Shoe factories keep asking us to get people off the roughing job. Before the sole is glued on, the lasted upper has to be abraded along its margin. It's dusty, tiring work and no two people do it alike. I want a workstation for it: a guarded bench with a six-axis arm of our own that roughs a pair of shoes in one go. No two lasted shoes are quite the same, so it has to find the margin itself. We'd build about 40 a year. Aim for 45,000 euros to make one, with tooling spread over the first two years' builds.

The arm should carry 7 kg and reach 0.7 m to the wrist, with every joint good for at least 200° a second. Its tool face must be ISO 9409-1-31.5-4-M5. The cutter should press on the leather with a steady 10 to 30 N and stand 30 N from any side, and a shoe must stay put under an 80 N push. The lasts have a 30 mm thick block with two 10 mm holes, 44 mm apart. Leather dust mustn't get into the room or the arm's drives.

The bench gets 2.1 x 1.8 m of floor, counting whatever sticks out, and 650 kg at most, because of the lift truck. The floor can be kept clear to 4 m round the arm. People load by hand, quickly, and may walk up from any side. Nobody may get hurt, so work out the distances to ISO 13855. There's one 230 V, 16 A socket for the bench, and air at 0.6 MPa. The arm's controller is bought and has its own cabinet and supply, so leave it out.

---

**What the shoe asks for**

The hard cases are 30 N sideways at the cutter, 7 kg held out level, and dust everywhere. At 40 stations a year, tooling is shared by only 80 stations. A mould of, say, 15,000 euros would add about 190 euros to a part used once.

**1. A steady press on an uneven shoe**

The arm could press with its own motors. But 10 N at 0.7 m is 7 Nm at the shoulder, and losses in a 100:1 reducer hide that. So the cutter floats on a double-acting air slide with 10 mm of travel each way. About 31 N of weight floats, and 1 to 21 N of air lift leaves 10 to 30 N on the shoe.

Suction also lifts the pipe: 0.01 N/mm² x 1,257 mm² = 12.6 N. A vacuum sensor corrects the air pressure for this. The hose ends on the fixed side of the slide, so its weight never reaches the burr.

The hanger is 20 mm aluminium. 30 N at 0.47 m stresses it to about 6 MPa across its dowel holes, so stiffness sets the thickness.

**2. Getting round two shoes**

Two last holders stand 688 mm apart, and the arm stands behind them, 300 mm back from mid-depth. The burr's face is 488 mm below the tool face, clear of spindle and slide. Round a 260 x 130 mm outline with the head leaning up to 8°, the wrist gets 694 mm from the shoulder, within its 703 mm. Standing directly on the deck, the arm would need 764 mm. A 190 mm pedestal solves that.

Four cameras find the margin. Two look down from the posts and two look up from the front rail.

**3. Torque at each joint**

Rated torque is at most motor x belt x reducer x 0.76, and is held lower where the reducer requires it.

| Axis | Needed, Nm | From | Rated / peak, Nm | Speed |
|---|---|---|---|---|
| 1 | 38 | 30 N x 1.27 m | 100 / 200 | 288°/s |
| 2 | 134 | 7 kg x 0.785 m, plus 80 Nm of links | 175 / 300 | 240°/s |
| 3 | 44 | 7 kg x 0.435 m, plus 14 Nm of links | 82 / 150 | 300°/s |
| 4 | 17 | 30 N x 0.57 m | 20 / 44 | 400°/s |
| 5 | 17 | the same, head hanging | 20 / 37 | 405°/s |
| 6 | 0.6 | 30 N x 20 mm | 6.2 / 16 | 600°/s |

Link masses are estimates. Each reducer brings its own crossed roller bearing. On axis 5 three 4 mm dowels carry the peak alone: 37 Nm / 15 mm / 3 = 822 N each, or 65 MPa.

**4. Joints that stay narrow**

A 600 W motor in line with the shoulder's reducer would end 245 mm from the arm's middle. Beside the joint, with a toothed belt, everything stays within 132 mm. Axes 2, 3 and 5 are therefore belted. So are axes 1 and 4, whose middle is needed for cables. Their motor plates have 3 mm of slot travel for tension.

Axes 2, 3 and 5 sit in forks, with the reducer on one side and a ball bearing on a hollow journal on the other. The bearing floats against a wave washer, so only the reducer fixes the link sideways.

Motors 1 to 4 lose heat into the castings through soft pads. The large ones give 2.3 mm / (5 W/mK x 1,600 mm²) = 0.3 K/W.

**5. Twelve lines through turning joints**

Power and resolver leads, a user cable and an air line rise through hollow axis 1, the journals of axes 2 and 3, and hollow axis 4. Jacketed cable would be twisted too hard, so the harness is greased single cores in sleeves. Motor 6's leads cross axis 5 as a clock spring of two and a half turns. The suction hose stays outside, in a swivel holder.

Axes 1 to 5 have end stops. Axis 6 has none, as no cable runs inside it.

**6. Dust**

A shroud rings the burr 4 mm above the shoe. At 35 l/s, air passes the burr at 22 m/s. The extractor, class H, sits under the deck to save floor. Rubber gaskets seal the covers over the belts of axes 2 to 5.

**7. A bench that carries the arm, not the guard**

A welded frame of 40 x 80 x 4 mm tube carries the deck, and the aluminium guard only bolts round it. The 12 mm deck weighs 174 kg. A 25 mm plate without joists would add about 150 kg and use up the mass limit, so joists support the thin one.

**8. People on all sides**

Doors would slow every loading. A light curtain on the frame fails, because the head reaches 1,300 mm from axis 1 and the front edge is only 950 mm away. Two laser scanners on opposite posts guard a circle instead: 1,300 + 1,600 mm/s x 0.5 s + 1,200 + 100 = 3,400 mm. A start station stands outside it. The open clamp jaws leave only 4 mm in front of the last's block, too little for a finger.

**Making 40 a year**

- Six arm links: A356, sand cast over cores, with 1.5° draft and 2 mm stock on milled faces. Patterns cost far less than dies.
- Eight covers, hood and lead guide: PA12 printed from powder, without moulds. Main cover walls are 2.5 mm.
- Gaskets: 1 mm NBR, laser cut.
- Pulleys, tool adapter, dip tube and hose cuff: turned 6061. Journals: turned C45. Tool flange: turned stainless steel. Cable tubes: turned acetal.
- Hanger, clamps, jaws and last holders: milled 6061. Carrier and hose anchor: laser cut, then milled.
- Axis 4 stop dog: milled brass.
- Motor plates, deck, shelf and pads: laser-cut steel. Panels, doors and mounts are also folded.
- Frame and pedestal: sawn and welded. The pedestal's ends are ground after welding.
- Guard: sawn 40 x 80 profile. Suction pipe: sawn 6061 tube.
- Measurement board: four layers, reads all six resolvers.
- Bought: motors, reducers, belts, bearings, slide, spindle, cylinders, cameras, scanners, extractor, control box and pendant.

**Assembly and service**

1. Weld the frame, fit its feet, then bolt the guard, panels and scanners round it.
2. Fit shelf, extractor and control box, then deck, doors and pedestal.
3. Bolt reducer 1 under the swing, lower both into the base, and fit motor, belt and electronics.
4. Add lower arm and elbow housing. Each reducer enters from the right, and its hub is screwed from the left through the empty bearing seat.
5. Build the wrist on a bench and screw it on from behind.
6. Thread the harness, tension the belts, set the zeros by the gauge holes and close the covers.
7. Mount arm, head, hose, holders and cameras, then close the guard with its top front and rear rails. On site, set the scanner fields and anchor the start station.

The rear doors open onto dust drawer and control box. The hood comes off by two thumb screws.

**Check against the brief**

- 7 kg: enough torque by calculation with the load's centre at the tool face, to be tested with weighed links.
- 0.7 m: met, 703 mm.
- 200°/s: met, the slowest joint does 240°/s.
- Tool face: met, four M5 on a 31.5 mm circle, 40 mm rim, 20 mm recess.
- 10 to 30 N press: to be tested, especially with the head leaning.
- 30 N from any side: to be tested. With the head hanging the joints have the torque, but the slide's guide must take 30 N x 0.4 m = 12 Nm. A level head adds about 14 Nm, which leaves axis 4 or 5 on its short-term peak, 31 Nm against 20 rated. So the controller must keep the head hanging as it cuts, and the maker must confirm the guide's 12 Nm.
- Last block: its 30 mm and 44 mm fit, but pins and holes are both 10 mm. We must ask for the holes' tolerance and size the pins for play. It stands on two 10 mm pins against a fixed cheek, and the jaw presses with about 250 N.
- 80 N push: the pins are strong enough, but the jaw sits too low. At 145 mm above the seat it bends the two pins to 59 MPa, a quarter of mild steel's yield, even without the jaw. Toward the jaw, 80 N x 145 mm = 11.6 Nm beats 250 N x 41 mm = 10.3 Nm, so the jaw must press higher up. How far a shoe tilts in the pins' play is to be tested.
- Finding the margin: to be tested on real shoes.
- Dust: to be tested. The base's cover plates and the cap over motor 6 still need gaskets.
- Floor: met, 1.82 x 1.53 m of 2.1 x 1.8 m with doors shut. Open doors make it 2.2 m deep, or 3 m wide when swung right back. The start station stands apart. The buyer has yet to allow both.
- 650 kg: estimated at 500 to 575 kg, to be weighed.
- Clear floor: met, 3.4 m, provided that the measured stopping time stays within 0.5 s.
- Nobody hurt: not shown. It takes a risk assessment and a test of every safety stop. With the scan 158 mm up, the scanners' data sheet must promise a resolution of 158 / 15 + 50 = 60 mm.
- Supply: met, 5 A for the extractor and 564 W / 230 V = 2.5 A for the rest, before converter losses and the vision computer. That leaves 8.5 of 16 A for these. Air at 0.6 MPa serves slide and clamps.
- 45,000 euros: not costed. Every part, hour and tool must be priced. Sand casting, printed covers and laser-cut plate serve it.

Weak spots to settle before release:

- The harness's life is untested.
- Only 9 mm of reach is left at the shoe's outer front corner, so bigger shoes need less lean. The largest size is to be asked.
- The swing's forward stop bears on a 7.6 mm wall, at an estimated 60 MPa, so the casting needs temper T6.
- The elbow buffer's boss is only 9 mm deep, and its load isn't worked out.
- The hose holder can pass the forearm's socket by as little as 3 mm. Its stem needs more crank.
- Hanger and carrier may give 0.3 mm under 30 N. Roughing trials must show whether that is too much.

design.py (build123d, millimetres) builds the pieces and their assembly, and ends with product, the parts list, where each made piece names the folder of its shop programs. Its other words: bodies: what moves as one, the first standing still; joins: how the copies of a body hold; joints: a tree, each at 0 in the pose drawn; flexible: thin and springy; couples: gears, screws, belts and cables; followers: pushed along until they touch; cables: drawn only; order: each copy with the way it comes from, and how far; show: about six seconds of the product at work; pushed: stays until it is moved on; yearly: how many are made in a year; spec: the ratings, loads, sizes and flows of such a product; drives: what moves each axis; tools: tool points with their payload; unit: two parts of one bought reducer or screw. Part 1 of 5:

FILE: design.py
"""Shoe-roughing workstation: a six-axis arm (7 kg, 0.7 m) with a roughing head, on a guarded bench."""
import math
from bisect import bisect
from collections import defaultdict, namedtuple
from contextlib import contextmanager
from functools import cache
from itertools import accumulate

from build123d import *


# ---------------------------------------------------------------- axes and skins
WIDTH, DEPTH, DECK_Z, TOP_Z, SILL_Z = 1600, 1300, 850, 1950, 105  # heights above the floor
ARM_Y, PEDESTAL_H = 300, 190
SHOULDER_Z, LOWER_L, ELBOW_OFFSET, FOREARM_L, FLANGE_L = 399, 350, 42, 351, 82
DRAFT = math.tan(math.radians(1.5))
STOCK, FIT, LEAD_IN = 2, 0.04, 0.5  # machining stock; clearance of a pilot, off the shaft; chamfer of a seat
BEARING_PRESS, JOURNAL_PLAY, SUPPORT_PLAY = 0.02, 0.02, 0.1  # N7 seats and g6 journals; a side support finds the bearing's axis before it is bolted
COVER_WALL, COVER_GRIP, GASKET_T, GASKET_R = 2.5, 4, 1, 0.8
DOWEL_RUN = 1  # the slot for the second dowel of a pair is this much longer than wide, toward the first

X, Y, Z = Vector(1, 0, 0), Vector(0, 1, 0), Vector(0, 0, 1)
UPWARD = Plane((0, 0, 0), (0, 0, 1), (0, 1, 0))
FORWARD = Plane((0, 0, 0), (0, -1, 0), (0, 0, 1))
FORWARD_ON_EDGE = Plane((0, 0, 0), (0, -1, 0), (-1, 0, 0))
Skin = namedtuple("Skin", "at rows start end")
SKINS = {  # rows: along, across from and to, along the pull from and to, fullness
    "swing": Skin(UPWARD, [(217, -123, 123, -123, 123, 2), (232, -125, 125, -121, 121, 2.05), (262, -127, 127, -103, 103, 2.5),
                           (300, -129, 129, -90, 90, 3.4), (350, -130, 130, -87, 87, 5), (486, -132, 132, -87, 87, 6)], None, (87, "barrel")),
    "lower arm": Skin(UPWARD, [(20, -53, 53, -48, 58, 4), (65, -54, 54, -37, 65, 4), (102, -55, 55, -31, 72, 4), (114, -57, 57, -30, 74, 4.2),
                               (130, -68, 68, -29, 77, 4.6), (148, -90, 90, -28, 80, 5.2), (166, -108, 108, -28, 82, 5.8), (195, -118, 118, -28, 84, 6),
                               (240, -120, 120, -37, 83, 6), (300, -120, 120, -63, 75, 6), (420, -120, 120, -70, 70, 6)], None, (70, "barrel")),
    "housing": Skin(FORWARD_ON_EDGE, [(-86, -41, 92, -52, 52, 3.2), (-50, -45, 96, -56, 56, 3.3), (-10, -46, 97, -58, 58, 3.3), (35, -45, 96, -57, 57, 3),
                                      (58, -37, 95, -55, 55, 2.4), (79, -16, 94, -53, 53, 2.05), (93, -10, 94, -52, 52, 2)], (14, "dome"), None),
    "forearm": Skin(FORWARD, [(85, -51, 51, -51, 51, 2), (110, -49, 49, -49, 49, 2), (155, -43, 43, -45, 45, 2.3), (176, -43, 43, -45, 45, 3),
                              (200, -54, 54, -46, 46, 4), (225, -58, 58, -46, 46, 5), (397, -58, 58, -46, 46, 5)], None, (46, "barrel")),
}
WALLS = {"swing": 10, "lower arm": 12, "housing": 7, "forearm": 7}
# Gaps of the forks: half width, corner radius, and the floor's height at each depth.
SWING_GAP = (59, 6, [(-132, 218.5), (-62, 268), (-25, 316), (0, 317), (42, 315.5), (132, 283)])
STOP_BACKING = 5  # the swing's core stands this much further back from the steep front of its gap, which bears the forward buffer
ELBOW_GAP = (70, 14, [(-80, 150), (-24, 210), (-10, 223), (0, 224), (62, 222), (100, 196)])
WRIST_GAP = (33, 8, [(-60, 268), (-30, 273), (0, 274), (30, 273), (60, 268)])
SCOOP = [(60, 100), (62, 113), (74, 129), (96, 147), (114, 165), (140, 195), (140, 300)]  # the lower arm's flare, with clearance
SCOOP_OFFSET = 36
BASE_PROFILE, BASE_COLLAR = [(103, 12), (113, 105), (122, 222)], [(119, 198), (123, 201), (123, 222), (119, 222)]
HUB_R, HUB_X = 78, 57  # shoulder barrel of the lower arm
BARREL_R, BARREL_X = 58, 68  # elbow barrel of the housing
TILT_R, TILT_X, NOSE_R = 45, 31, 30


# ---------------------------------------------------------------- faces and patterns
def right(x, y=0, z=0):
    return Plane((x, y, z), (0, 1, 0), (1, 0, 0))


def left(x, y=0, z=0):
    return Plane((-x, y, z), (0, -1, 0), (-1, 0, 0))


def front(y, z=0, x=0):
    return Plane((x, -y, z), (1, 0, 0), (0, -1, 0))


def rear(y, z=0, x=0):
    return Plane((x, y, z), (-1, 0, 0), (0, 1, 0))


def top(z, y=0, x=0):
    return Plane((x, y, z), (1, 0, 0), (0, 0, 1))


def under(z, y=0, x=0):
    return Plane((x, y, z), (1, 0, 0), (0, 0, -1))


def at_angles(pcd, angles):
    return [(pcd / 2 * math.cos(math.radians(a)), pcd / 2 * math.sin(math.radians(a))) for a in angles]


def ring(pcd, count, start=90):
    return at_angles(pcd, [start + 360 * k / count for k in range(count)])


def mirrored(half):
    return [*half, *[(-u, v) for u, v in reversed(half)]]


def square(u, v):
    return mirrored([(u, -v), (u, v)])


def grown(box, by):
    return box[0] - by, box[1] + by, box[2] - by, box[3] + by


# ---------------------------------------------------------------- drives
# Strain-wave units with crossed roller bearing; heights from the hub's face. The hub is the inner race, the ring the outer one.
# Axes 1 to 4 have hat-type units, whose hub is the circular spline. They are built to order: diameters follow the usual series, lengths and bolt rings the links
# Axes 5 and 6 have flat cup-type units at their catalogue sizes, whose hub is the flexspline and is drilled to order.
Reducer = namedtuple("Reducer", "size d body cap hub seat back length bolts screw hub_bolts hub_screw thread grams hub_pins", defaults=((),))
SIZE_32 = Reducer(32, 142, 122, 110, 100, 22, 32, 50, ring(132, 12, 15), 5, ring(82, 8), 6, 12, 3300)
SIZE_25 = Reducer(25, 110, 94, 80, 76, 32, 37, 39, ring(102, 8), 4, ring(62, 8), 5, 10, 1650)
SIZE_17 = Reducer(17, 80, 67, 60, 58, 18, 26, 34, ring(74, 8), 3, ring(50, 8), 3, 6, 800)
HUB_HOLES, HUB_PIN = ring(30, 15), (4, 8)  # axis 5: twelve screws hold 45 Nm by friction, and three dowels bear the peak by themselves
FLAT_17 = Reducer(17, 62, 49, 40, 38, 13.5, 23.5, 26.5, ring(56, 6, 0), 3, [p for k, p in enumerate(HUB_HOLES) if k % 5], 3, 6.5, 460, HUB_HOLES[::5])
SIZE_14 = Reducer(14, 55, 42, 34, 35, 12, 22, 25, ring(49, 6, 15), 3, ring(27, 8, 22.5), 2.5, 6, 350)
PILOT_L, HUB_PROUD = 2, 3.5
Shaft = namedtuple("Shaft", "d bore inner_end")
GEARS = {1: (SIZE_32, 80, Shaft(45, 36, 49)), 2: (SIZE_32, 100, Shaft(14, 0, 8)), 3: (SIZE_25, 80, Shaft(14, 0, 8)),
         4: (SIZE_17, 50, Shaft(25, 19, 33)), 5: (FLAT_17, 100, Shaft(8, 0, 4)), 6: (SIZE_14, 80, Shaft(14, 8, 15))}
CUP_PITCH_D = {5: 43.2, 6: 35.6}
TUBE_BOLTS = {n: ring(GEARS[n][2].d + 12, 3) for n in (1, 4)}
TUBE_FLANGE_T = 2
# Servomotors, with shaft ends made to order. Reach: from the flange face to the pulley's shoulder, or to the tip of the smallest; the lengths lie behind that face.
Motor = namedtuple("Motor", "watts torque side pilot bolts screw shaft reach stator brake resolver grams rpm")
W600 = Motor(600, 1.91, 60, 50, ring(70, 4, 45), 5, 14, 7, 90, 28, 22, 2200, 6500)
W400 = W600._replace(watts=400, torque=1.27, stator=64, grams=1700)
W100 = Motor(100, 0.32, 40, 30, ring(46, 2, 45), 4, 8, 12.5, 54, 20, 14, 600, 6500)
W50 = W100._replace(watts=50, torque=0.16, reach=15, stator=42, grams=480, rpm=8000)
MOTORS = {1: W400, 2: W600, 3: W400, 4: W100, 5: W100, 6: W50}
SHAFT_FLAT, PLUG_AT = 0.5, 7
# HTD belts: pitch, pitch line over the tips, width, back; groove radius and depth, and the radius at the tooth's tip after ISO 13050; pulley face and flange.
Belt = namedtuple("Belt", "pitch line width back groove depth corner face flange")
HTD5, HTD3 = Belt(5, 0.57, 9, 1.6, 1.6, 2.2, 0.5, 11, 1.5), Belt(3, 0.38, 6, 1.2, 0.95, 1.3, 0.25, 7, 1)
PULLEYS = {"Pulley 5M 24": (HTD5, 24, 14), "Pulley 5M 30": (HTD5, 30, 14), "Pulley 5M 40": (HTD5, 40, 45),
           "Pulley 3M 22": (HTD3, 22, 8), "Pulley 3M 25": (HTD3, 25, 8), "Pulley 3M 40": (HTD3, 40, 25), "Wrist pulley": (HTD3, 22, 8)}
PULLEYS_OF = {1: ("Pulley 5M 30", "Pulley 5M 40"), 2: ("Pulley 5M 24", "Pulley 5M 30"), 3: ("Pulley 5M 24", "Pulley 5M 30"),
              4: ("Pulley 3M 22", "Pulley 3M 40"), 5: ("Pulley 3M 25", "Wrist pulley")}
STAGES = {n: (*PULLEYS[driver][:2], PULLEYS[driven][1]) for n, (driver, driven) in PULLEYS_OF.items()}
# Every pulley is keyed (DIN 6885 section, one end round) and stands against a shoulder. On a solid shaft an end screw clamps it there, so that
# friction alone bears the reversing peak. On a hollow shaft it is shrunk on, behind a circlip. The tables go by the shaft's diameter.
Key = namedtuple("Key", "w length in_shaft in_hub")
KEYS = {"Key 5x5x12": Key(5, 12, 3, 2.3), "Key 2x2x6": Key(2, 6, 1.2, 1)}
KEY_OF, HUB_L = {8: "Key 2x2x6", 14: "Key 5x5x12", 25: "Key 2x2x6", 45: "Key 5x5x12"}, {8: 5.5, 14: 12.5, 25: 8, 45: 12.5}
EndWasher, Circlip = namedtuple("EndWasher", "d t screw screw_l"), namedtuple("Circlip", "groove t wide margin")
END_WASHERS = {8: EndWasher(12, 2.5, 3, 10), 14: EndWasher(20, 3.5, 5, 16)}
CIRCLIPS = {25: Circlip(23.9, 1.2, 3, 1.8), 45: Circlip(42.5, 1.75, 4.7, 3.75)}  # DIN 471
SHAFT_STEP, END_GAP, SHRINK_FIT, SUNK_HEAD = 3, 0.5, 0.06, 2.24  # the last: an ISO 10642 head, in diameters
MOTOR_FACES = {1: top(122, 135), 2: right(97, 12, 277), 3: right(81, 26, 184.6), 4: front(28, -11.3),
               5: Plane((39, -241, 0), (0, 0, 1), (1, 0, 0)), 6: Plane((0, 0, -40), (0, 1, 0), (0, 0, -1))}
MOTOR_TURN = {4: -90}  # motor 4's plug faces the harness
MotorPlate = namedtuple("MotorPlate", "motor t corners slots screw")
MOTOR_PLATES = {"Base motor plate": MotorPlate(W400, 4, mirrored([(34, 33), (34, -30), (55, -60), (55, -104), (39, -104), (30, -80)]), mirrored([(43, -69), (47, -94)]), 5),
                "Pitch motor plate": MotorPlate(W400, 4, mirrored([(32, 48), (32, -31)]), [(-22, 40), (0, 40), (22, 40)], 5),
                "Roll motor plate": MotorPlate(W100, 3, mirrored([(22, -22), (22, 14), (35.5, 28), (35.5, 46), (24, 46), (14, 29)]), mirrored([(30.5, 38)]), 4),
                "Wrist motor plate": MotorPlate(W100, 3, mirrored([(22, 37), (22, -22)]), mirrored([(14, 29)]), 4)}
PLATE_OF = {1: "Base motor plate", 2: "Pitch motor plate", 3: "Pitch motor plate", 4: "Roll motor plate", 5: "Wrist motor plate"}
# Gap pads lie between motors 1 to 4 and milled lands of the castings: 0.3 K/W, the small one 0.8. The lands run along the plates' slots, so the belt's tension leaves the squeeze as it is.
COOLING_PADS, COOLING_PAD_T, COOLING_GAP = {"Cooling pad": (-20, 20, -20, 20), "Small cooling pad": (-15, 15, -10, 10)}, 3, 2.3
COOLED_SIDE, PAD_OF = {1: 180, 2: 0, 3: 180, 4: 0}, {**dict.fromkeys((1, 2, 3), "Cooling pad"), 4: "Small cooling pad"}
LAND_RUN, LAND_RELIEF = 7, 1.7  # in a fork the land runs on into the motor's wall, and stands proud of a web that spreads its heat
TENSION = 3  # travel in the plates' slots
PAD_CLEAR = 0.8  # a motor goes in this far off its place, and then moves sideways onto its cooling pad
MOTOR_BOSSES = {1: 16, 4: 12}  # diameter of the cast bosses that carry the motor plate
# A pitch joint: its centre in the fork, the reducer's and the support's seat, the covers' seam, the hub screws' seat, the inner link's half width.
Bearing = namedtuple("Bearing", "name bore d width shoulder grams")
Fork = namedtuple("Fork", "skin y z seat seam inside half bearing bore flange_t bolts screw cover_bolts cover_screw")
FORKS = {2: Fork("swing", 0, SHOULDER_Z, 77, 104, 45, HUB_X, Bearing("6816", 80, 100, 10, 95, 160), 64, 6, ring(116, 6), 5, mirrored([(45, 65), (74, -33), (62, -153)]), 4),
         3: Fork("lower arm", 0, LOWER_L, 81, 87, 41, BARREL_X, Bearing("6812", 60, 78, 10, 74, 105), 48, 5, ring(92, 4, 45), 4,
                 [(-32, 55), (32, 55), (-55, -47), (65, -52), (-23, -131), (74, -135), (-18, -182), (68, -178)], 4),
         5: Fork("forearm", -FOREARM_L, 0, 39, 46, 22, TILT_X, Bearing("6707", 35, 44, 5, 41, 15), 27, 3, ring(55, 4, 45), 3,
                 [(-34, 20), (-34, -20), (51, 36), (51, -36), (148, 32), (148, -32)], 3)}
WAVE_GAP, WAVE_T, WAVE_BITE = 1.5, 0.5, 0.1  # the reducer alone fixes a link along its axis: the ball bearing floats on its journal, against a wave washer
WAVES, WAVE_FREE_H = {2: 4, 3: 4, 5: 3}, {2: 3, 3: 3, 5: 2.5}  # each axis's washer: its waves, and its height when free
# Strain relief of the harness ahead of axes 2 to 5: seat, height and bore of the eye.
Clip = namedtuple("Clip", "seat high eye points", defaults=([(0, 0)],))
WRIST_LEAD_D, WRIST_LEAD_Z, WRIST_LEAD_HIGH = 4, 18, 7.4
HARNESS_CLIPS = {2: Clip(left(FORKS[2].seat, 0, SHOULDER_Z - 76), 31, 21), 3: Clip(left(FORKS[3].seat, 18, LOWER_L - 106), 20, 20),
                 4: Clip(rear(-55, 48, -34), 45, 13), 5: Clip(Plane((-FORKS[5].seat, -306, 0), Z, -X), WRIST_LEAD_HIGH, WRIST_LEAD_D, mirrored([(WRIST_LEAD_Z, 0)]))}
# Motor 6 has flying leads. A guide, screwed to the motor, reaches out through the side support and grips them at the inner end of their clock spring.
COIL_R, COIL_TURNS, COIL_XS = (27, 12), 2.5, [-FORKS[5].seat - WRIST_LEAD_HIGH - k * (WRIST_LEAD_D + 0.2) for k in (0, 1)]
GUIDE_SEAT, GUIDE_BOLTS, GUIDE_FOOT, GUIDE_T = front(W50.side / 2, MOTOR_FACES[6].origin.Z), mirrored([(4.5, 2.5)]), (-8, 8, -1.5, 9), 3
GUIDE_ARM, GUIDE_WALL, GUIDE_MOUTH = (-4, 4, 6, 11.5), 1.6, 3.2
# They end on the left cheek in two latched connectors, one for phases, earth and brake and one for the resolver: place, width, height and length of each plug.
WRIST_BLOCK_AT, WRIST_BLOCK_END, WRIST_BLOCK_T, WRIST_BLOCK_BOLTS = left(FORKS[5].seat, -289), 8, 2, [(0, -4), (0, 4)]
WRIST_PLUGS = {"Wrist power plug": (WRIST_LEAD_Z, 14, 10, 20), "Wrist resolver plug": (-WRIST_LEAD_Z, 13, 8, 14)}
# Every axis is zeroed as drawn, by reamed holes: a pin through cheek and barrel (2, 3, 5), a two-pin gauge across the seam (1, 4) or to the flange's dowel (6)
GAUGE_D, GAUGE_DEPTH, GAUGE_AT = 4, 5, {2: [(35, -60)], 3: [(0, -46)], 5: [(-38, 0)]}
SHOULDER_DEPTH = {2: 33, 3: 42, 5: 13}  # bore behind the ball bearing, through which the hub screws go in
SWING_LEDGE, SWING_NECK_R, LUG_Z, LUG_R, LUG_TIP = 234, 77, 229, 11, 131
FOOT, FOOT_T, FOOT_BOLTS, FOOT_PINS = 210, 16, square(90, 90), mirrored([(70, -95)])
BASE_H, BASE_DECK, BASE_DECK_T, HUB_SCREWS_SUNK = 215, 158, 12, 4
BASE_THROAT_R = 110  # leaves the wall under the collar as thick as the collar that it feeds
BOX_X, BOX_Y, BOX_H, BOX_R = 68, 200, 196, 22  # motor box behind the base
# Stops, just beyond the controller's limits. Axis 1: a lug under the swing meets a sleeved steel pin in the base
STOP_AT, STOP_BOSS_D, STOP_PIN, STOP_PIN_DEPTH, STOP_SLEEVE = top(182, 98), 36, (16, 60), 30, (20, 15.8, 28)
STOP_LUG, STOP_LUG_R = (-6, 6, 195, 222), BASE_THROAT_R - 3
# Axes 2, 3 and 5: polyurethane buffers on studs; tip is the flat on top, flank the height of the cone under it, boss the depth of the casting round the stud
Buffer = namedtuple("Buffer", "d high tip flank screw stud boss")
BUFFERS = {"Shoulder buffer": Buffer(40, 10, 36, 2, 8, 10, 13), "Elbow buffer": Buffer(25, 10, 15, 3, 6, 8, 9),  # motor 3 slides under the elbow buffer's boss
           "Arm buffer": Buffer(20, 23, 10, 3, 6, 8, 11), "Wrist buffer": Buffer(40, 26, 24, 7, 6, 8, 11)}
# Axis 4: a dog slides in two facing grooves, and locks them when it has run to the end of both. Angles to each side of the bottom
DOG_R, DOG_W, DOG_T, DOG_ANGLE, TRACK_W, TRACK_DEPTH, TRACK_ANGLE = 45.5, 4.6, 8, 8, 5, 3.7, 144
BOTTOM_D, BOTTOM_Z, BOTTOM_T, BOTTOM_BOLTS = 202, 5, 2, at_angles(192, (0, 60, 120, 180, 220, 320))
PLATE_T, PLATE_BOX, PLATE_BOLTS = 4, (-67, 67, 1, 193), mirrored([(60, 10), (60, 100), (56, 181)])
# Power socket: size 6B bulkhead housing of EN 175301-801.
POWER_AT, POWER_FLANGE, POWER_FLANGE_T, POWER_H, POWER_CUT_OUT, POWER_BOLTS = (-10, 159), (-40, 40, -21.5, 21.5), 4, 28, (-26, 26, -17.5, 17.5), square(35, 16)
SOCKETS = {"Signal socket": ((42, 88), 20), "User socket": ((42, 125), 14), "Air union": ((46, 155), 10)}
BOARD, BOARD_BOLTS, EAR_BOLTS, STANDOFF_L = (92, 54, 1.6), square(41, 22), [(0, -32), (0, 32)], 10
# Board, battery and plug block stand inside the connector plate and come out with it
DOCK_Y, BATTERY, JUNCTION = BOX_Y + PLATE_T - STANDOFF_L, (32, 18), (24, 24)
BOARD_AT, BATTERY_AT, JUNCTION_AT = Plane((0, DOCK_Y, 58), Z, -Y), Plane((3, DOCK_Y, 124), Z, -Y), front(-DOCK_Y, 55, 41)
HOUSING_NOSE, HOUSING_BACK, BULKHEAD, BULKHEAD_T = 88, 60, 63, 8
HOUSING_BOLTS = mirrored([(38, 35), (38, -68)])
HOSE_HOLDER_AT = Plane(Pos(-78, 0, 419.5) * Rot(0, 0, 45))
FOREARM_PAD = top(50, -192)  # ports for the user's signals and air
FOREARM_PORTS = {"User socket": (0, 12), "Air union": (0, -12)}
TILT_TOP, TILT_BOLTS = 28, [(0, -27), (0, 27)]
# Tool flange: ISO 9409-1-31.5-4-M5.
FLANGE_D, FLANGE_T, FLANGE_RECESS, FLANGE_BOLTS, FLANGE_PIN = 40, 10, (20, 4), ring(31.5, 4, 45), ring(31.5, 1, 0)
FLANGE_SCREWS_SUNK, FLANGE_COUNTERBORE = 3, 5.3  # an even ring of screws between the standard's holes holds it on the reducer
NOSE_Z = -(FLANGE_L - FLANGE_T - SIZE_14.back)
GEAR_FACES = {1: top(BASE_DECK), 4: front(BULKHEAD, ELBOW_OFFSET), 6: top(FLANGE_T - FLANGE_L),
              **{n: right(f.seat - GEARS[n][0].seat, f.y, f.z) for n, f in FORKS.items()}}

# ---------------------------------------------------------------- roughing head
ADAPTER_D, ADAPTER_H, ADAPTER_FLAT, ADAPTER_SEAT = 63, 30, 24, 22
ADAPTER_BOLTS, ADAPTER_PINS, PIN_DEPTH = [(0, -8), (0, -23)], mirrored([(14.5, -15)]), 8
TOOL_PLATE_T, SLIDE_Y, TABLE_Y, SLIDE_STROKE = 20, 18, 30, 10
SLIDE_BOX, SLIDE_BOLTS, TABLE_BOLTS = (-25, 25, -145, -35), mirrored([(16, -55), (16, -130)]), mirrored([(16, -90), (16, -125)])
GRIP_D, CLAMP_W, CLAMP_H, CLAMP_T, CLAMP_GAP, CLAMP_BOLTS = 52, 78, 30, 16, 1, mirrored([(32.5, 0)])
PIPE_CLAMPS, SPINDLE_CLAMPS = (-219, -242, -275), (-318, -390)
PIPE_Y, PIPE_TOP, PIPE_L, PIPE_WALL = -(TABLE_Y + TOOL_PLATE_T + CLAMP_H), -183, 239, 1.5
SPINDLE_TOP, SPINDLE_L, BURR_Z = -255, 175, -484
BURR_D, BURR_T, BURR_TEETH, BAND = 40, 8, 24, 8
SLIDE_PORTS, LOCK_WASHER = [left(25, y, -135) for y in (-5, 5)], (9, 5.4, 1.8)
CARRIER_WINDOW = (-19, 19, -380, -215)
# The hose ends on the fixed side of the slide. Its spigot dips into the floating pipe without touching it, so the hose's weight and stiffness don't reach the burr.
# Dowels locate anchor, slide and carrier: tube and cuff are within 0.6 of one axis. A sensor in the anchor reads the vacuum that pulls the pipe up the tube
ANCHOR_Z, ANCHOR_T, ANCHOR_W = -157, 10, 68
ANCHOR_BOLTS, ANCHOR_PINS = (mirrored([(x, ADAPTER_FLAT + TOOL_PLATE_T / 2)]) for x in (9, 19))
SLIDE_PINS, TABLE_PINS, SLIDE_PIN_DEPTH = [(0, -55), (0, -130)], [(0, -85), (0, -135)], 4
DIP_ENDS, DIP_FLANGE, DIP_BOLTS, DIP_GAP = (-39, 27), (56, 3), at_angles(49, (-90, 40, 140)), 0.75
SENSOR_PORT, SENSOR_D, SENSOR_L, SENSOR_THREAD, SENSOR_HOLE = left(ANCHOR_W / 2, PIPE_Y, ANCHOR_T / 2), 10, 18, 6, 3
Cuff = namedtuple("Cuff", "pipe seat bore lip")
CUFF_WALL, CUFF_STRETCH, HOSE_CLIP_W, HOSE_CLIP_T = 3, 0.05, 9, 0.8
HOOD_TOP, HOOD_SCREW_Z, HOOD_BOSS_X = -401, -409, 40
SHROUD_D, HOOD_WALL, DUCT_W = 66, 3, 52  # 35 l/s make 22 m/s in the gap round the burr

# ---------------------------------------------------------------- bench and guard
CELL, SLOT_W, SLOT_LIP, SLOT_DEPTH = 40, 8.2, 4.5, 12.5  # profile 40 x 80, slot 8
RAIL_L, SIDE_L = WIDTH - 2 * CELL, DEPTH - 4 * CELL
RAIL_ZS = (SILL_Z + CELL, DECK_Z - CELL, TOP_Z - CELL)
DECK_T, TUBE_W, TUBE_H, TUBE_WALL = 12, 40, 80, 4  # load frame
BEARER_X, BEARER_L, LEG_Y, FEET_Y = (RAIL_L - TUBE_W) / 2, 1100, 510, 485
BEARER_Z = DECK_Z - DECK_T - TUBE_H / 2
JOIST_YS, TIE_YS, GUARD_BOLT_Y = (-530, -260, 170, 430), (-530, 130, 530), 400
PAD, PAD_T = (-30, 30, -50, 50), 20
BOLT_PAD, BOLT_PAD_T = 30, 12  # welded beside the tubes, whose walls are too thin for a thread
BOLT_PAD_OUT = (TUBE_W + BOLT_PAD) / 2
DECK_BOLTS = [(x, y + BOLT_PAD_OUT) for y in JOIST_YS for x in (-600, -160, 160, 600)]
PANEL_T, PANEL_R, PANEL_FLANGE, PANEL_SET_BACK = 1.5, 1.5, 26, 2
PANEL_H = RAIL_ZS[1] - RAIL_ZS[0] - 2 * CELL
PANELS = {"Front panel": (RAIL_L - 2, (-650, 0, 650)), **dict.fromkeys(("Left panel", "Right panel"), (SIDE_L - 2, (-300, 300)))}
# Two rear doors, each on two hinges, with a quarter-turn latch whose cam enters a rail's slot
DOOR_X, DOOR_GAP, DOOR_DEPTH = RAIL_L / 4, 5, 13
DOOR_W, DOOR_H = RAIL_L / 2 - 6, PANEL_H - 2 * DOOR_GAP
HINGES, HINGE_BOLTS, HINGE_T, HINGE_PIN_Z, DOOR_SWING = [(DOOR_X, -200), (DOOR_X, 200)], [(CELL / 2, -14), (CELL / 2, 14)], 7, 10, 170
LATCH_REACH, LATCH_BITE, LATCH_BOLTS, LATCH_KNOB = 36, 4, mirrored([(17, 0)]), 18
LATCH_AT = (60 - DOOR_X, PANEL_H / 2 - LATCH_REACH)
VENTS, VENT = [s * v for v in range(120, 220, 16) for s in (-1, 1)], (240, 6)
PEDESTAL_PLATE, PEDESTAL_T, PEDESTAL_STOCK, COLUMN = (-115, 115, -110, 110), 19.5, 0.5, (220, 120, 6)
SPIGOT_Y, SPIGOT_BORE, SPIGOT_ENDS, SPIGOT_BOLTS, HOSE_D = 565, 40, (-110, 40), mirrored([(36, 0)]), 46
PIPE_CUFF, SPIGOT_CUFF = Cuff(GRIP_D + 0.1, 12, SPIGOT_BORE + 2 * DIP_GAP, 5), Cuff(SPIGOT_BORE, 20, HOSE_D, 28)  # the hose screws into the second; that thread is left off
HOLDER_X, HOLDER_Y, HOLDER_W, HOLDER_L, HOLDER_H = 344, -155, 74, 90, 128
HOLDER_FOOT, HOLDER_GAP, HOLDER_SEAT, HOLDER_BOLTS = (116, 12), 56, 55, square(52, 30)
HOLDER_R, HOLDER_ROOT_R, HOLDER_NOTCH = 10, 10.5, (28, 8)
LAST_PINS, LAST_PIN_DEPTH = mirrored([(22, 13)]), 22
CYLINDER_Z, CYLINDER_L, CYLINDER_BOLTS, ROD_OUT, JAW, JAW_STROKE = 78, 36, [(-14, 14), (14, -14)], 27, (60, 36, 12), 5  # the open jaw leaves 4 mm, too little for a finger
VALVE_AT, VALVE_BOLTS = (-264, -575), mirrored([(22, 0)])
GROMMETS, GROMMET_D = [(-730, -582), (730, -582), (-250, -470), (72, 565)], 20
SHELF, SHELF_T, SHELF_BOLTS = (-450, 620, 110, 550), 6, [(x, y) for y in (TIE_YS[1] + BOLT_PAD_OUT, TIE_YS[2] - BOLT_PAD_OUT) for x in (-430, 590)]
EXTRACTOR_AT, CONTROL_AT, UNIT_BOLTS = (-240, 330), (400, 330), square(150, 150)
# Glands of the control box, the extractor's inlets and the earth screws
CONTROL_BOX, CONTROL_H, GLAND_D, GLAND_L = (-135, 135, -150, 150), 300, 19, 18
GLANDS = {**{k: top(CONTROL_H, 0, 24 * k - 120) for k in range(11)}, "extractor": left(CONTROL_BOX[1], 0, 270), "frame earth": front(CONTROL_BOX[3], 60),
          "mains": right(CONTROL_BOX[1], 0, 200), "front scanner": front(CONTROL_BOX[3], 60, 60), "start station": front(CONTROL_BOX[3], 60, 100),
          **{name: rear(CONTROL_BOX[3], z, x) for name, x, z in (("rear scanner", 120, 60), ("stop", 90, 60), ("pendant link", 60, 60), ("air", 30, 60), ("data", 0, 60),
                                                                 ("guard earth", -60, 60), ("deck earth", -60, 270))}}
EXTRACTOR_INLET, EXTRACTOR_OUTLET, EXTRACTOR_GLAND, DUST_DRAWER = right(170, 0, 240), left(175, 0, 385), front(148, 335), (-90, 90, 20, 170)
# The isolator is outside the right panel, and the extractor's filtered air leaves through the left one
ISOLATOR_Y, ISOLATOR_Z, ISOLATOR_BOLTS, ISOLATOR_NECK = 100, 650, square(30, 45), (32, 20)
EXHAUST_Z = RAIL_ZS[0] + CELL + SHELF_T + EXTRACTOR_OUTLET.origin.Z
# Safety laser scanners stand out from two opposite posts and watch all four sides of the open guard, 158 mm over the floor: above the plugs, and outside the pendant's hanging lead.
# Each is levelled on three studs, which two nuts apiece hold in its plate
SCANNER_W, SCANNER_H, SCANNER_OUT, SCANNER_LIFT, SCANNER_PLATE_T, SCANNER_SPACER = 100, 80, 80, 10, 6, (20, 8.4, 14)
SCANNER_BOLTS, SCANNER_THREAD, SCANNER_STUD_L = [(-36, 36), (-36, -36), (36, -36)], 10, 35
SCANNER_AT, SCANNER_CORES, SCANNER_GLAND = top(SCANNER_PLATE_T + SCANNER_LIFT, -SCANNER_OUT, -SCANNER_OUT), [(0, 0), (0, CELL)], right(SCANNER_W / 2, 30, 20)
# Their fields fill a circle about axis 1: the head's farthest reach, and beyond it the distance of ISO 13855 (1600 mm/s x 0.5 s + 1200 mm) and the scanners' 100 mm of tolerance.
HEAD_REACH = 1300
FIELD_R = HEAD_REACH + 1600 * 0.5 + 1200 + 100
# The start station is anchored outside that circle, in view of the whole deck. It is drawn parked by the left panel, with its lead coiled under the bench
STATION_AT, STATION_FOOT, STATION_COLUMN, STATION_BOX, STATION_H = (-925, 90), (200, 8), 50, (-40, 40, -85, 85), (720, 790)
STATION_BUTTONS, STATION_GLAND = {"stop": -50, "reset": 10, "start": 55}, right(STATION_COLUMN / 2, 0, 30)
STATION_LEAD_D, STATION_COIL_R = 8, 220
FRAME_EARTH, DECK_EARTH, GUARD_EARTH_X = (300, TIE_YS[1] - BOLT_PAD_OUT), (240, 580), 240
EARTH_LUG_T, EARTH_BARREL = 1, right(22, 0, 3)
# Lines that end behind the bench: plug, diameters of plug and line, the line's finish, and where it lies. The last three go to the arm's controller.
SUPPLIES = {"mains": ("Mains plug", 36, 9, "black rubber", 660),
            **{name: (*line, CONTROL_AT[0] + GLANDS[name].origin.X) for name, *line in (("air", "Air coupling", 18, 8, "blue plastic"), ("stop", "Stop plug", 20, 7, "yellow rubber"),
                                                                                       ("pendant link", "Link plug", 20, 7, "grey rubber"), ("data", "Link plug", 20, 6, "green rubber"))}}
# A camera sits askew on a bent tongue, and so looks at the shoe on its side: the bend, the turn on the tongue and the place along it
CAMERA_MOUNTS = {"Camera plate": (16, 22, 24), "Camera bracket": (38, 16, 22)}
MOUNT_LEGS, MOUNT_W, MOUNT_T, MOUNT_FOOT = (26, 38), 44, 3, 11
CAMERA_FEET, CAMERA_BOLTS, CAMERA_BOX, CAMERA_H = mirrored([(42, 0)]), mirrored([(14, 0)]), (-28, 28, -14, 26), 40
PORT_BOLTS, PORT_T = mirrored([(35, 0)]), 5
CAMERA_X, CAMERA_Z = 540, 1200
PENDANT_X, CRADLE_W, CRADLE_T, CRADLE_R = 528, 128, 3, 3
CRADLE_LEGS, CRADLE_BENDS, CRADLE_BOLTS = (24, 192, 43, 52), (20, 90, 65), [(8, -45), (8, 45)]
PEG_AT, PEG_D, PEG_L = (179, 126), 20, 40  # the knob under the pendant's right side takes the push on its stop button
LEAD_Y, LEAD_Z = -440, 735  # where the pendant's lead enters the cabinet


# ---------------------------------------------------------------- shapes
def section(x, y0, y1, z0, z1, n, slope):
    """A superellipse across X: n = 2 is an ellipse, 6 nearly square. Full ones lean in from z = 0 by slope, the draft."""
    y, half, edges = (y0 + y1) / 2, (y1 - y0) / 2, []
    for high in (z1, z0):
        lean = min(slope * abs(high) * min(max(n - 2, 0.1), 1), 0.6 * half)
        turns = [k * math.pi / 400 for k in range(401)]
        rise = [abs(math.sin(t)) ** (2 / n) if 0 < k < 400 else 0 for k, t in enumerate(turns)]
        fine = [Vector(x, y + (half - lean * r) * math.copysign(abs(math.cos(t)) ** (2 / n), math.cos(t)), high * r) for t, r in zip(turns, rise)]
        run = [0, *accumulate((b - a).length for a, b in zip(fine, fine[1:]))]
        spots = [(bisect(run, s := run[-1] * k / 12) - 1, s) for k in range(1, 12)]
        points = [fine[0], *(fine[i] + (fine[i + 1] - fine[i]) * ((s - run[i]) / (run[i + 1] - run[i])) for i, s in spots), fine[-1]]
        ways = [Vector(0, -lean, way * high).normalized() * (run[-1] / 12) for way in (1, -1)]
        edges.append(Edge.make_spline(points, ways, parameters=list(range(13)), scale=False))
    return Wire(edges)


def closing(row, depth, how):
    """Rows that close an end over depth, as a dome or as a barrel about the row's width."""
    x, y0, y1, z0, z1, n = row
    y, out = (y0 + y1) / 2, []
    for f in (0.12, 0.2, 0.3, 0.4, 0.5, 0.6, 0.7, 0.8, 0.87, 0.93, 0.97, 0.99, 1):
        across = f if how == "dome" else 1
        out.append((x + depth * (1 - math.sqrt(1 - f * f)), y + (y0 - y) * across, y + (y1 - y) * across, z0 * f, z1 * f, n))
    return out


def even(rows):
    """Rows at even steps, on curves that pass through the given ones and never overshoot them."""
    steps = [math.hypot(b[0] - a[0], max(abs(v - u) for u, v in zip(a[1:5], b[1:5]))) for a, b in zip(rows, rows[1:])]
    rates = [[(v - u) / h for u, v in zip(a, b)] for a, b, h in zip(rows, rows[1:], steps)]
    slopes = [rates[0], *([2 * p * q / (p + q) if p * q > 0 else 0 for p, q in zip(a, b)] for a, b in zip(rates, rates[1:])), rates[-1]]
    out, count = [], min(max(round(sum(steps) / 15), 20), 40)
    for i in range(count):
        s, k = i * sum(steps) / (count - 1), 0
        while k < len(steps) - 1 and s > steps[k]:
            s, k = s - steps[k], k + 1
        t, h = s / steps[k], steps[k]
        out.append([(1 + 2 * t) * (1 - t) ** 2 * a + t * (1 - t) ** 2 * h * p + t * t * (3 - 2 * t) * b + t * t * (t - 1) * h * q
                    for a, b, p, q in zip(rows[k], rows[k + 1], slopes[k], slopes[k + 1])])
    return out


@cache
def skin(name, wall=0):
    """A link's smooth outer body, or with wall the room inside it."""
    at, rows, start, end = SKINS[name]
    beside = lambda rs: [(rs[max(k - 1, 0)], rs[min(k + 1, len(rs) - 1)]) for k in range(len(rs))]
    rows = [(r[0], *(r[i] + wall * math.hypot(1, (b[i] - a[i]) / (b[0] - a[0])) * (1 if i % 2 else -1) for i in range(1, 5)), r[5])
            for r, (a, b) in zip(rows, beside(rows))]
    for way, how in ((1, start), (-1, end)):
        first, *rest = rows[::way]
        first = (first[0] + way * wall, *first[1:])
        rows = ((closing(first, way * (how[0] - wall), how[1]) if how else [first]) + rest)[::way]
    rows = even(rows)
    steep = [min(math.hypot(1, max(abs(b[1] - a[1]), abs(b[2] - a[2])) / (b[0] - a[0])), 4) for a, b in beside(rows)]
    return Solid.make_loft([at * section(*r, DRAFT * s) for r, s in zip(rows, steep)])


def turned(profile, plane=Plane.XY):
    """A profile of (radius, height), revolved about the plane's normal."""
    with BuildPart() as part:
        with BuildSketch(Plane(plane.origin, plane.x_dir, -plane.y_dir)):
            with BuildLine():
                Polyline(*profile, close=True)
            make_face()
        revolve(axis=Axis(plane.origin, plane.z_dir))
    return part.part


def rod(plane, d, z0, z1, points=((0, 0),)):
    """Cylinders square to the plane, one at each point."""
    return [Solid.make_cylinder(d / 2, z1 - z0, Plane(plane.from_local_coords((u, v, z0)), plane.x_dir, plane.z_dir)) for u, v in points]


def oblong(plane, box, r=0):
    """The face of box = (u0, u1, v0, v1) on the plane, with corners of radius r."""
    u0, u1, v0, v1 = box
    with BuildSketch(plane) as outline:
        with Locations(((u0 + u1) / 2, (v0 + v1) / 2)):
            RectangleRounded(u1 - u0, v1 - v0, r) if r else Rectangle(u1 - u0, v1 - v0)
    return outline.sketch.face()


def outline(points, r=0, plane=Plane.XY):
    """A polygon's face, with corners of radius r."""
    with BuildSketch(plane) as shape:
        with BuildLine():
            Polyline(*points, close=True)
        make_face()
        if r:
            fillet(shape.vertices(), r)
    return shape.sketch.face()


def block(plane, box, z0, z1, r=0):
    return Solid.extrude(oblong(plane.offset(z0), box, r), plane.z_dir * (z1 - z0))


def drafted(plane, box, reach, way, r=0):
    """A block that reaches to both sides of a parting plane: way -1 narrows from it (metal), way 1 widens (a gap)."""
    far = grown(box, way * reach * DRAFT)
    return Solid.make_loft([oblong(plane.offset(z), b, r).outer_wire() for z, b in ((-reach, far), (0, box), (reach, far))], ruled=True)


def fork_gap(plane, gap, wall=0):
    """The drafted gap between a fork's cheeks, or with wall what the room inside keeps away from."""
    half, r, floor = gap
    boxes = [(depth, (low - wall * (1 + 0.4 * (k in (0, len(floor) - 1))), 600, -(w := half + wall + abs(depth) * DRAFT), w)) for k, (depth, low) in enumerate(floor)]
    return Solid.make_loft([oblong(plane.offset(depth), box, r + wall).outer_wire() for depth, box in boxes], ruled=True)


def gap_floor(plane, gap, depth):
    """The floor of a fork's gap at a depth."""
    (a, low), (b, high) = next(pair for pair in zip(gap[2], gap[2][1:]) if depth < pair[1][0])
    slope = (high - low) / (b - a)
    return Plane(plane.from_local_coords((low + slope * (depth - a), 0, depth)), X, plane.x_dir - plane.z_dir * slope)


def arc_slot(plane, angle, width):
    """The face of the stop dog or of its groove."""
    with BuildSketch(plane) as shape:
        with BuildLine(mode=Mode.PRIVATE) as middle:
            CenterArc((0, 0), DOG_R, -90 - angle, 2 * angle)
        SlotArc(middle.wire(), width)
    return shape.sketch.face()


def scoop(wall=0):
    """What the swing gives up to the lower arm at the end of its forward range."""
    plane = Plane((0, 0, SHOULDER_Z), (1, 0, 0), (0, 1, -1)).offset(SCOOP_OFFSET + wall)
    return Solid.extrude(outline(mirrored([(x + wall, s - wall / 2) for x, s in SCOOP]), plane=plane), plane.z_dir * -90)


def beyond(face, box, pull):
    """What a pattern leaves off over a machined face or a core print: stock and a drafted ridge stay. box: (u0, u1, v0, v1) on the face; the parting runs through its origin."""
    across = abs(face.x_dir.dot(pull)) > 0.5
    (a, b), (c, d) = (box[:2], box[2:]) if across else (box[2:], box[:2])
    ridge = STOCK + max(-a, b) * DRAFT
    corners = [(a, ridge + a * DRAFT), (0, ridge), (b, ridge - b * DRAFT), (b, 60), (a, 60)]
    end = Face(Wire.make_polygon([face.from_local_coords((t, c, z) if across else (c, t, z)) for t, z in corners]))
    return Solid.extrude(end, (face.y_dir if across else face.x_dir) * (d - c))


def about(half):
    return -half, half, -half, half


def barrel(r, half):
    """A joint's crowned barrel about X, with stock on both ends."""
    end = half + 3 * STOCK
    with BuildPart() as part:
        with BuildSketch():
            with BuildLine():
                ThreePointArc((-end, r - 2), (0, r), (end, r - 2))
                Polyline((end, r - 2), (end, 0), (-end, 0), (-end, r - 2))
            make_face()
        revolve(axis=Axis.X)
    return part.part


# ---------------------------------------------------------------- machined features
# Each lies on a plane whose normal points at the spindle; above is how far over that plane it clears metal.
Cut = namedtuple("Cut", "kind plane points size depth above edge")
PITCH = {2.5: 0.45, 3: 0.5, 4: 0.7, 5: 0.8, 6: 1, 8: 1.25, 12: 1.75, 16: 2, 10: 1, 14: 1, 20: 1.5}  # the last three are the sockets' fine threads
TAP_DRILL = {3: 2.5, 4: 3.3, 5: 4.2, 6: 5, 8: 6.8, 12: 10.2, 16: 14, 10: 9, 14: 13, 20: 18.5}
CLEARANCE = {2.5: 2.9, 3: 3.4, 4: 4.5, 5: 5.5, 6: 6.6, 8: 9, 12: 13.5}
HEAD = {2.5: 4.5, 3: 5.5, 4: 7, 5: 8.5, 6: 10, 8: 13, 12: 18}
DRILL_POINT = math.tan(math.radians(20)) / 2  # length of a 140 degree point, in diameters
CENTRE = [(0, 0)]


def faced(plane, box, above=6):
    return Cut("face", plane, CENTRE, box, 0, above, 0)


def pocket(plane, box, above, r):
    return Cut("pocket", plane, CENTRE, box, 0, above, r)


def recess(plane, d, depth, above=0, points=CENTRE):
    return Cut("recess", plane, points, d, depth, above, 0)


def spot_face(plane, points, d):
    return Cut("spot", plane, points, d, 0, 2 * STOCK, 0)


def dog_track(plane):
    return Cut("track", plane, CENTRE, TRACK_W, TRACK_DEPTH, 0, 0)


def seat(plane, d, depth):
    """A fine bore with a lead-in."""
    return Cut("seat", plane, CENTRE, d, depth, 0, LEAD_IN)


def drilled(plane, points, d, depth):
    return Cut("drill", plane, points, d, depth, 0, 0)


def reamed(plane, points, d, depth):
    return Cut("ream", plane, points, d, depth, 0, 0)


def dowel_slot(plane, pair, d, depth):
    """Takes the second dowel of a pair, or the one beside a spigot: it fits across their line, and leaves their distance free."""
    first, second = map(plane.from_local_coords, pair)
    return Cut("slot", Plane(second, second - first, plane.z_dir), CENTRE, d, depth, 0, 0)


def tapped(plane, points, d, depth):
    return Cut("tap", plane, points, d, depth, 0, 0)


def gauge_hole(plane, points=CENTRE):
    return reamed(plane, points, GAUGE_D, GAUGE_DEPTH)


def pilot_hole(cut):
    """Diameter and full-diameter depth of the drill that goes first."""
    if cut.kind == "tap":
        return TAP_DRILL[cut.size], cut.depth + 2 * PITCH[cut.size]
    return (cut.size - 0.2, cut.depth + 0.5) if cut.kind == "ream" else (cut.size, cut.depth)


def swarf(cut):
    """The solids that a feature takes away."""
    if cut.kind in ("face", "pocket"):
        return [block(cut.plane, cut.size, 0, cut.above, cut.edge)]
    r = cut.size / 2
    if cut.kind == "track":
        return [Solid.extrude(arc_slot(cut.plane, TRACK_ANGLE, cut.size), cut.plane.z_dir * -cut.depth)]
    if cut.kind == "slot":
        with BuildSketch(cut.plane) as mouth:
            SlotCenterToCenter(DOWEL_RUN, cut.size)
        return [Solid.extrude(mouth.sketch.face(), cut.plane.z_dir * -cut.depth)]
    if cut.kind in ("recess", "spot"):
        return rod(cut.plane, cut.size, -cut.depth, cut.above, cut.points)
    if cut.kind == "seat":
        profile = list(dict.fromkeys([(0, 0), (r + cut.edge, 0), (r, -cut.edge), (r, -cut.depth), (0, -cut.depth)]))
    else:
        d, deep = pilot_hole(cut)
        step = [(d / 2, -cut.depth), (d / 2, -deep)] if deep > cut.depth else []
        profile = [(0, 0), (r, 0), (r, -cut.depth), *step, (0, -deep - d * DRILL_POINT)]
    tool = turned(profile).solid()
    return [cut.plane.location * Pos(u, v) * tool for u, v in cut.points]


def machine(cuts):
    """Takes the features out of the part that is being built."""
    for cut in cuts:
        add(swarf(cut), mode=Mode.SUBTRACT)


def machined(blank, cuts):
    with BuildPart() as part:
        add(blank)
        machine(cuts)
    return part.part


def flipped(points):
    return [(-u, v) for u, v in points]


def support_d(n):
    """Flange diameter of a side support."""
    return 2 * math.hypot(*FORKS[n].bolts[0]) + 2 * FORKS[n].screw + 2


def fork_cuts(n, seam_box, seam_above):
    """Both cheeks of a fork: cover seams, the seats of reducer and side support, and the motor plate's pad."""
    f, gear, plate = FORKS[n], GEARS[n][0], MOTOR_PLATES[PLATE_OF[n]]
    drive, idle, deep, wall = right(f.seat, f.y, f.z), left(f.seat, f.y, f.z), f.seam - f.seat, f.seat - f.half - 1
    u0, u1, v0, v1 = seam_box
    us, vs = zip(*plate.corners)
    return [pocket(drive.offset(deep), seam_box, seam_above, 11),
            recess(drive, gear.d + 2, 0, deep),
            seat(drive, gear.body, wall),
            pocket(MOTOR_FACES[n], (min(us) - 1, max(us) + 1, min(vs) - TENSION / 2 - 1, max(vs) + TENSION / 2 + 1), f.seam - MOTOR_FACES[n].origin.X, 4.5),
            tapped(drive, gear.bolts, gear.screw, wall + 2),
            tapped(MOTOR_FACES[n], plate.slots, plate.screw, 2 * plate.screw),
            tapped(drive.offset(deep), f.cover_bolts, f.cover_screw, 2 * f.cover_screw + 1),
            pocket(idle.offset(deep), (-u1, -u0, v0, v1), seam_above, 11),
            recess(idle, support_d(n) + 2, 0, deep),
            seat(idle, f.bearing.d + 2, wall),
            tapped(idle, f.bolts, f.screw, wall + 2),
            reamed(idle.offset(STOCK), GAUGE_AT[n], GAUGE_D, wall + STOCK + 1),
            spot_face(HARNESS_CLIPS[n].seat, HARNESS_CLIPS[n].points, 10),
            tapped(HARNESS_CLIPS[n].seat, HARNESS_CLIPS[n].points, 4, 7),
            tapped(idle.offset(deep), flipped(f.cover_bolts), f.cover_screw, 2 * f.cover_screw + 1)]


def hub_cuts(n):
    """The barrel that turns in a fork: the reducer hub's pilot and bolt ring on the right, the ball bearing's seat on the left."""
    f, gear = FORKS[n], GEARS[n][0]
    hub_x, b = f.seat - gear.seat, f.bearing
    span = about(gear.d / 2 + 16)
    sunk = [recess(right(f.half), gear.body + 3, f.half - hub_x - PILOT_L)] if f.half - hub_x > HUB_PROUD else []
    mouth = hub_x + PILOT_L if sunk else f.half
    if n == 3:  # the land for motor 4 stands between these screws
        heads = spot_face(left(-f.inside), gear.hub_bolts, HEAD[gear.hub_screw] + 1.5)._replace(above=22)
    else:
        heads = recess(left(-f.inside), 2 * math.hypot(*gear.hub_bolts[0]) + HEAD[gear.hub_screw] + 1, 0, 20 if sunk else 4)
    return [faced(right(f.half), span, 7), *sunk,
            seat(right(mouth), gear.hub, mouth - hub_x),
            drilled(right(hub_x), gear.hub_bolts, CLEARANCE[gear.hub_screw], hub_x - f.inside + 3),
            *[reamed(right(hub_x), gear.hub_pins, HUB_PIN[0], hub_x - f.inside + 3)] * bool(gear.hub_pins),
            faced(left(f.half), span, 7),
            recess(left(f.half), b.shoulder, SHOULDER_DEPTH[n]),
            seat(left(f.half), b.d - BEARING_PRESS, b.width),
            gauge_hole(left(f.half), GAUGE_AT[n]),
            heads]


def cover_bosses(n, x0, x1):
    f = FORKS[n]
    d = 2 * f.cover_screw + 2.5
    return rod(right(0, f.y, f.z), d, x0, x1, f.cover_bolts) + rod(right(0, f.y, f.z), d, -x1, -x0, f.cover_bolts)


def cooled_face(n):
    """The side of a motor that gives its heat to the casting."""
    return Plane(MOTOR_FACES[n].location * Rot(0, 0, COOLED_SIDE[n]) * Plane((MOTORS[n].side / 2, 0, -32), Z, X).location)


def land_box(n):
    u0, u1, v0, v1 = grown(COOLING_PADS[PAD_OF[n]], 1)
    return u0, u1 + LAND_RUN * (n in FORKS), v0, v1


def cooling_land(n, back, web=None):
    """The land for a cooling pad as cast, back from the motor to the wall. web: how far to each side the metal behind it runs."""
    face, box = cooled_face(n), land_box(n)
    webs = [block(face, (box[0] - 2, box[1] + 1, *web), COOLING_GAP + LAND_RELIEF, back + 1)] if web else []
    return [block(face, box, COOLING_GAP - STOCK, back, 4), *webs]


def cooling_cut(n, spindle):
    """Mills the land with the side of a cutter that comes from that way."""
    face, half, r = cooled_face(n).offset(COOLING_GAP), land_box(n)[3], 10.5
    return pocket(Plane(face.origin - spindle * (half + 2), face.z_dir, spindle), (-2 * r - 1, 0, -half - r, half + r), 2 * half + LAND_RUN + 4, r)

def boss_face(n):
    """Where the plate of motor 1 or 4 lies on its bosses, and their places."""
    face, plate = MOTOR_FACES[n], MOTOR_PLATES[PLATE_OF[n]]
    return Plane(face.offset(plate.t).origin, -face.x_dir, -face.z_dir), plate.slots


def motor_bosses(n):
    face, points = boss_face(n)
    return rod(face, MOTOR_BOSSES[n], -26, STOCK, points)


BUFFER_SEATS = {2: [("Shoulder buffer", gap_floor(UPWARD, SWING_GAP, depth)) for depth in (-45, 68)],
                3: [("Elbow buffer", gap_floor(UPWARD, ELBOW_GAP, 36)), ("Arm buffer", gap_floor(UPWARD, ELBOW_GAP, -17))], 5: [("Wrist buffer", front(274))]}


def buffer_bosses(n):
    return [boss for name, at in BUFFER_SEATS[n] for boss in rod(at, 2.5 * BUFFERS[name].screw, -BUFFERS[name].boss, 0)]


def buffer_holes(n):
    return [tapped(at.offset(1), CENTRE, BUFFERS[name].screw, BUFFERS[name].stud + 7) for name, at in BUFFER_SEATS[n]]


def cored_seats(n):
    """One tapered core through the seats of both cheeks."""
    f = FORKS[n]
    end = f.seat + STOCK + 1
    return turned([(0, -end), (f.bearing.d / 2 - 3, -end), (GEARS[n][0].body / 2 - 3, end), (0, end)], right(0, f.y, f.z))


def motor_wall(n, box, t):
    """The cast wall that a motor plate sits on, with the motor's window."""
    face, half = MOTOR_FACES[n], MOTORS[n].side / 2 + 2.5
    return block(face, box, -t, STOCK) - block(face, about(half), -t - 1, STOCK + 1, 5)


# ---------------------------------------------------------------- links: outer body as cast, core, and machining
def base_body():
    with BuildPart() as box:
        add(drafted(right(0), (40, BOX_Y + 4, -4, BOX_H), BOX_X, -1))
        fillet([e for e in box.edges().filter_by(lambda e: e.length > 100) if abs(e.center().X) > BOX_X - 1 and e.center().Z > BOX_H - 5], BOX_R)
    with BuildPart() as body:
        with BuildSketch(Plane.XZ):
            with BuildLine():
                ThreePointArc(*BASE_PROFILE)
                Polyline(BASE_PROFILE[-1], (0, BASE_PROFILE[-1][1]), (0, BASE_PROFILE[0][1]), BASE_PROFILE[0])
            make_face()
        revolve(axis=Axis.Z)
        add(turned(BASE_COLLAR))
        half = FOOT / 2
        steps = [(-half, half - 8, 0), (8 - half, half, 0.2), (0, half + 2.5, 2.7), (half - 8, half, 0.2), (half, half - 8, 0)]
        add(Solid.make_loft([oblong(right(x), (-y, y, -STOCK - more, FOOT_T + 1.5 + more)).outer_wire() for x, y, more in steps], ruled=True))
        add(box.part)
        add(beyond(top(BASE_H), about(124), X), mode=Mode.SUBTRACT)
    return body.part


def base_core():
    floor = BASE_DECK - BASE_DECK_T - STOCK
    with BuildPart() as core:
        add(turned([(0, -35), (90, -35), (90, 12), (85, 28), (93, 105), (97, floor - 5), (92, floor), (35, floor), (35, BASE_DECK + 4),
                    (99, BASE_DECK + 4), (104, BASE_DECK + 9), (BASE_THROAT_R, BASE_H - 31), (BASE_THROAT_R, BASE_H - 18), (115, BASE_H - 11), (115, 250), (0, 250)]))
        add([beyond(face, about(120), X) for face in (top(240), under(-25))], mode=Mode.SUBTRACT)
        add(rod(STOP_AT, STOP_BOSS_D, BASE_DECK - STOP_AT.origin.Z, 0), mode=Mode.SUBTRACT)
        add(block(right(0), (60, BOX_Y - 10, 7, floor - 0.5), 7 - BOX_X, BOX_X - 7, 4))
        add(block(rear(0), (7.5 - BOX_X, BOX_X - 7.5, 100, BOX_H - 9), 122, BOX_Y - 9, 15))
        add(drafted(right(0), (BOX_Y - 16, BOX_Y + 28, 5.5, BOX_H - 18), BOX_X - 9, -1, 4))
        add(cooling_land(1, 40), mode=Mode.SUBTRACT)
        add(rod(rear(BOX_Y), 12, -16, 4, PLATE_BOLTS) + motor_bosses(1), mode=Mode.SUBTRACT)
    return core.part


BASE_CUTS = [faced(under(0), (-108, 108, -BOX_Y - 6, 110)),
             recess(under(0), BOTTOM_D + 1, BOTTOM_Z),
             recess(under(BASE_DECK - BASE_DECK_T), 96, 0, 4),
             recess(under(BASE_DECK - BASE_DECK_T), HEAD[6] + 1, HUB_SCREWS_SUNK, 0, SIZE_32.hub_bolts),
             spot_face(*boss_face(1), MOTOR_BOSSES[1] + 2),
             drilled(under(0), FOOT_BOLTS, CLEARANCE[12], FOOT_T + 4),
             reamed(under(0), [(u, -v) for u, v in FOOT_PINS], 6, 9),
             tapped(under(BOTTOM_Z), BOTTOM_BOLTS, 4, 8),
             faced(top(BASE_H), (-124, 124, -124, 124), 8),
             recess(top(BASE_DECK + PILOT_L), SIZE_32.body + 4, 0, 4),
             seat(top(BASE_DECK + PILOT_L), SIZE_32.hub, PILOT_L),
             drilled(top(BASE_DECK), SIZE_32.hub_bolts, CLEARANCE[6], BASE_DECK_T + 1),
             reamed(STOP_AT, CENTRE, STOP_PIN[0], STOP_PIN_DEPTH),
             faced(rear(BOX_Y), (-BOX_X - 2, BOX_X + 2, -2, BOX_H + 2)),
             tapped(rear(BOX_Y), PLATE_BOLTS, 4, 9),
             cooling_cut(1, Y),
             *[pocket(side(79), (u, u + 54, FOOT_T, FOOT_T + 18), 28, 6.5) for side in (right, left) for u in (-122, 68)]]
BASE_JIG_CUTS = [tapped(*boss_face(1), 5, 10), gauge_hole(rear(BASE_COLLAR[1][0], BASE_H - 7))]


def swing_body():
    f, neck = FORKS[2], BASE_DECK + SIZE_32.back
    with BuildPart() as body:
        add(skin("swing"))
        add(turned([(0, 105), (LUG_R, 105), (LUG_R - 1, LUG_TIP - 3), (LUG_R - 4, LUG_TIP), (0, LUG_TIP)], front(0, LUG_Z)))
        add(fork_gap(UPWARD, SWING_GAP), mode=Mode.SUBTRACT)
        add(scoop(), mode=Mode.SUBTRACT)
        for u in (f.seam + 4.5, -f.seam - 64.5):
            add(drafted(front(0), (u, u + 60, SWING_LEDGE + 4, 520), 100, 1), mode=Mode.SUBTRACT)
        add(turned([(0, neck - 6), (SWING_NECK_R, neck - 6), (SWING_NECK_R, 207), (84, 213), (120, 216.9), (120, 220), (0, 220)]))
        add(Solid.make_loft([oblong(front(y), grown(STOP_LUG, (STOP_LUG_R - y) * DRAFT), 2).outer_wire() for y in (SWING_NECK_R - 5, STOP_LUG_R)], ruled=True))
        add(beyond(under(neck), about(80), Y), mode=Mode.SUBTRACT)
    return body.part


def swing_core():
    f, (half, r, floor) = FORKS[2], SWING_GAP
    backed = [(depth + STOP_BACKING if depth < 0 else depth, low) for depth, low in floor]
    with BuildPart() as core:
        add(skin("swing", WALLS["swing"]))
        add(fork_gap(UPWARD, (half, r, backed), 6), mode=Mode.SUBTRACT)
        add(scoop(6), mode=Mode.SUBTRACT)
        for side, u in ((right, MOTOR_FACES[2].origin.X - STOCK), (left, -f.seam - 57)):  # the right ledge runs into the motor's wall
            add(rod(side(0, 0, f.z), 168, f.half + 4, f.seat + STOCK), mode=Mode.SUBTRACT)
            add(drafted(front(0), (u, u + 60, 200, SWING_LEDGE + 5), 100, 1), mode=Mode.SUBTRACT)
        add(motor_wall(2, (-130, 130, -70, 47), 7), mode=Mode.SUBTRACT)
        add(cover_bosses(2, f.seat - 2, f.seam + 5), mode=Mode.SUBTRACT)
        add(cored_seats(2))
        add(rod(top(0), 104, 155, 230))
        add(beyond(under(162), about(55), Y), mode=Mode.SUBTRACT)
        add(buffer_bosses(2) + cooling_land(2, 12, (-38, 52)), mode=Mode.SUBTRACT)
    return core.part


SWING_CUTS = [faced(under(BASE_DECK + SIZE_32.back), (-80, 80, -80, 80), 7),
              seat(under(BASE_DECK + SIZE_32.back), SIZE_32.cap, SIZE_32.length - SIZE_32.back + 1),
              tapped(under(BASE_DECK + SIZE_32.back), SIZE_32.bolts, 5, 12),
              *fork_cuts(2, (-100, 100, SWING_LEDGE - SHOULDER_Z, 98), 24),
              cooling_cut(2, X)]
SWING_JIG_CUTS = [*buffer_holes(2), gauge_hole(rear(BASE_COLLAR[1][0], BASE_H + 8))]


def lower_arm_body():
    f = FORKS[3]
    with BuildPart() as body:
        add(skin("lower arm"))
        add(fork_gap(UPWARD, ELBOW_GAP), mode=Mode.SUBTRACT)
        add(barrel(HUB_R, HUB_X))
        for side in (right, left):
            add([beyond(side(f.seam), (-90, 90, 100, 440), Y), beyond(side(HUB_X), about(HUB_R + 2), Y)], mode=Mode.SUBTRACT)
    return body.part


def lower_arm_core():
    f = FORKS[3]
    with BuildPart() as core:
        add(skin("lower arm", WALLS["lower arm"]))
        add(fork_gap(UPWARD, ELBOW_GAP, 6), mode=Mode.SUBTRACT)
        add([block(side(0), (-100, 100, 232, 430), f.half, f.seat + STOCK) for side in (right, left)], mode=Mode.SUBTRACT)
        add(block(MOTOR_FACES[3], (-33, 33, -33, 30), -30, 0, 5))
        add(cooling_land(3, 20, (-23, 38)), mode=Mode.SUBTRACT)
        add(motor_wall(3, (-100, 100, -70, 60), 10), mode=Mode.SUBTRACT)
        add(cover_bosses(3, f.seat - 4, f.seam + 4.5) + buffer_bosses(3), mode=Mode.SUBTRACT)
        add(rod(right(0), 132, 42, 60) + rod(left(0), 132, 40, 60), mode=Mode.SUBTRACT)
        add(cored_seats(3))
        inside = FORKS[2].inside - STOCK
        add(turned([(0, -92), (45, -92), (45, -42), (54, -42), (60, -36), (60, inside - 6), (54, inside), (30, inside), (30, 92), (0, 92)], right(0)))
        add([beyond(side(85), about(48), Y) for side in (right, left)], mode=Mode.SUBTRACT)
    return core.part


LOWER_ARM_CUTS = [*fork_cuts(3, (-82, 96, -214, 82), 6), cooling_cut(3, X), *hub_cuts(2)]
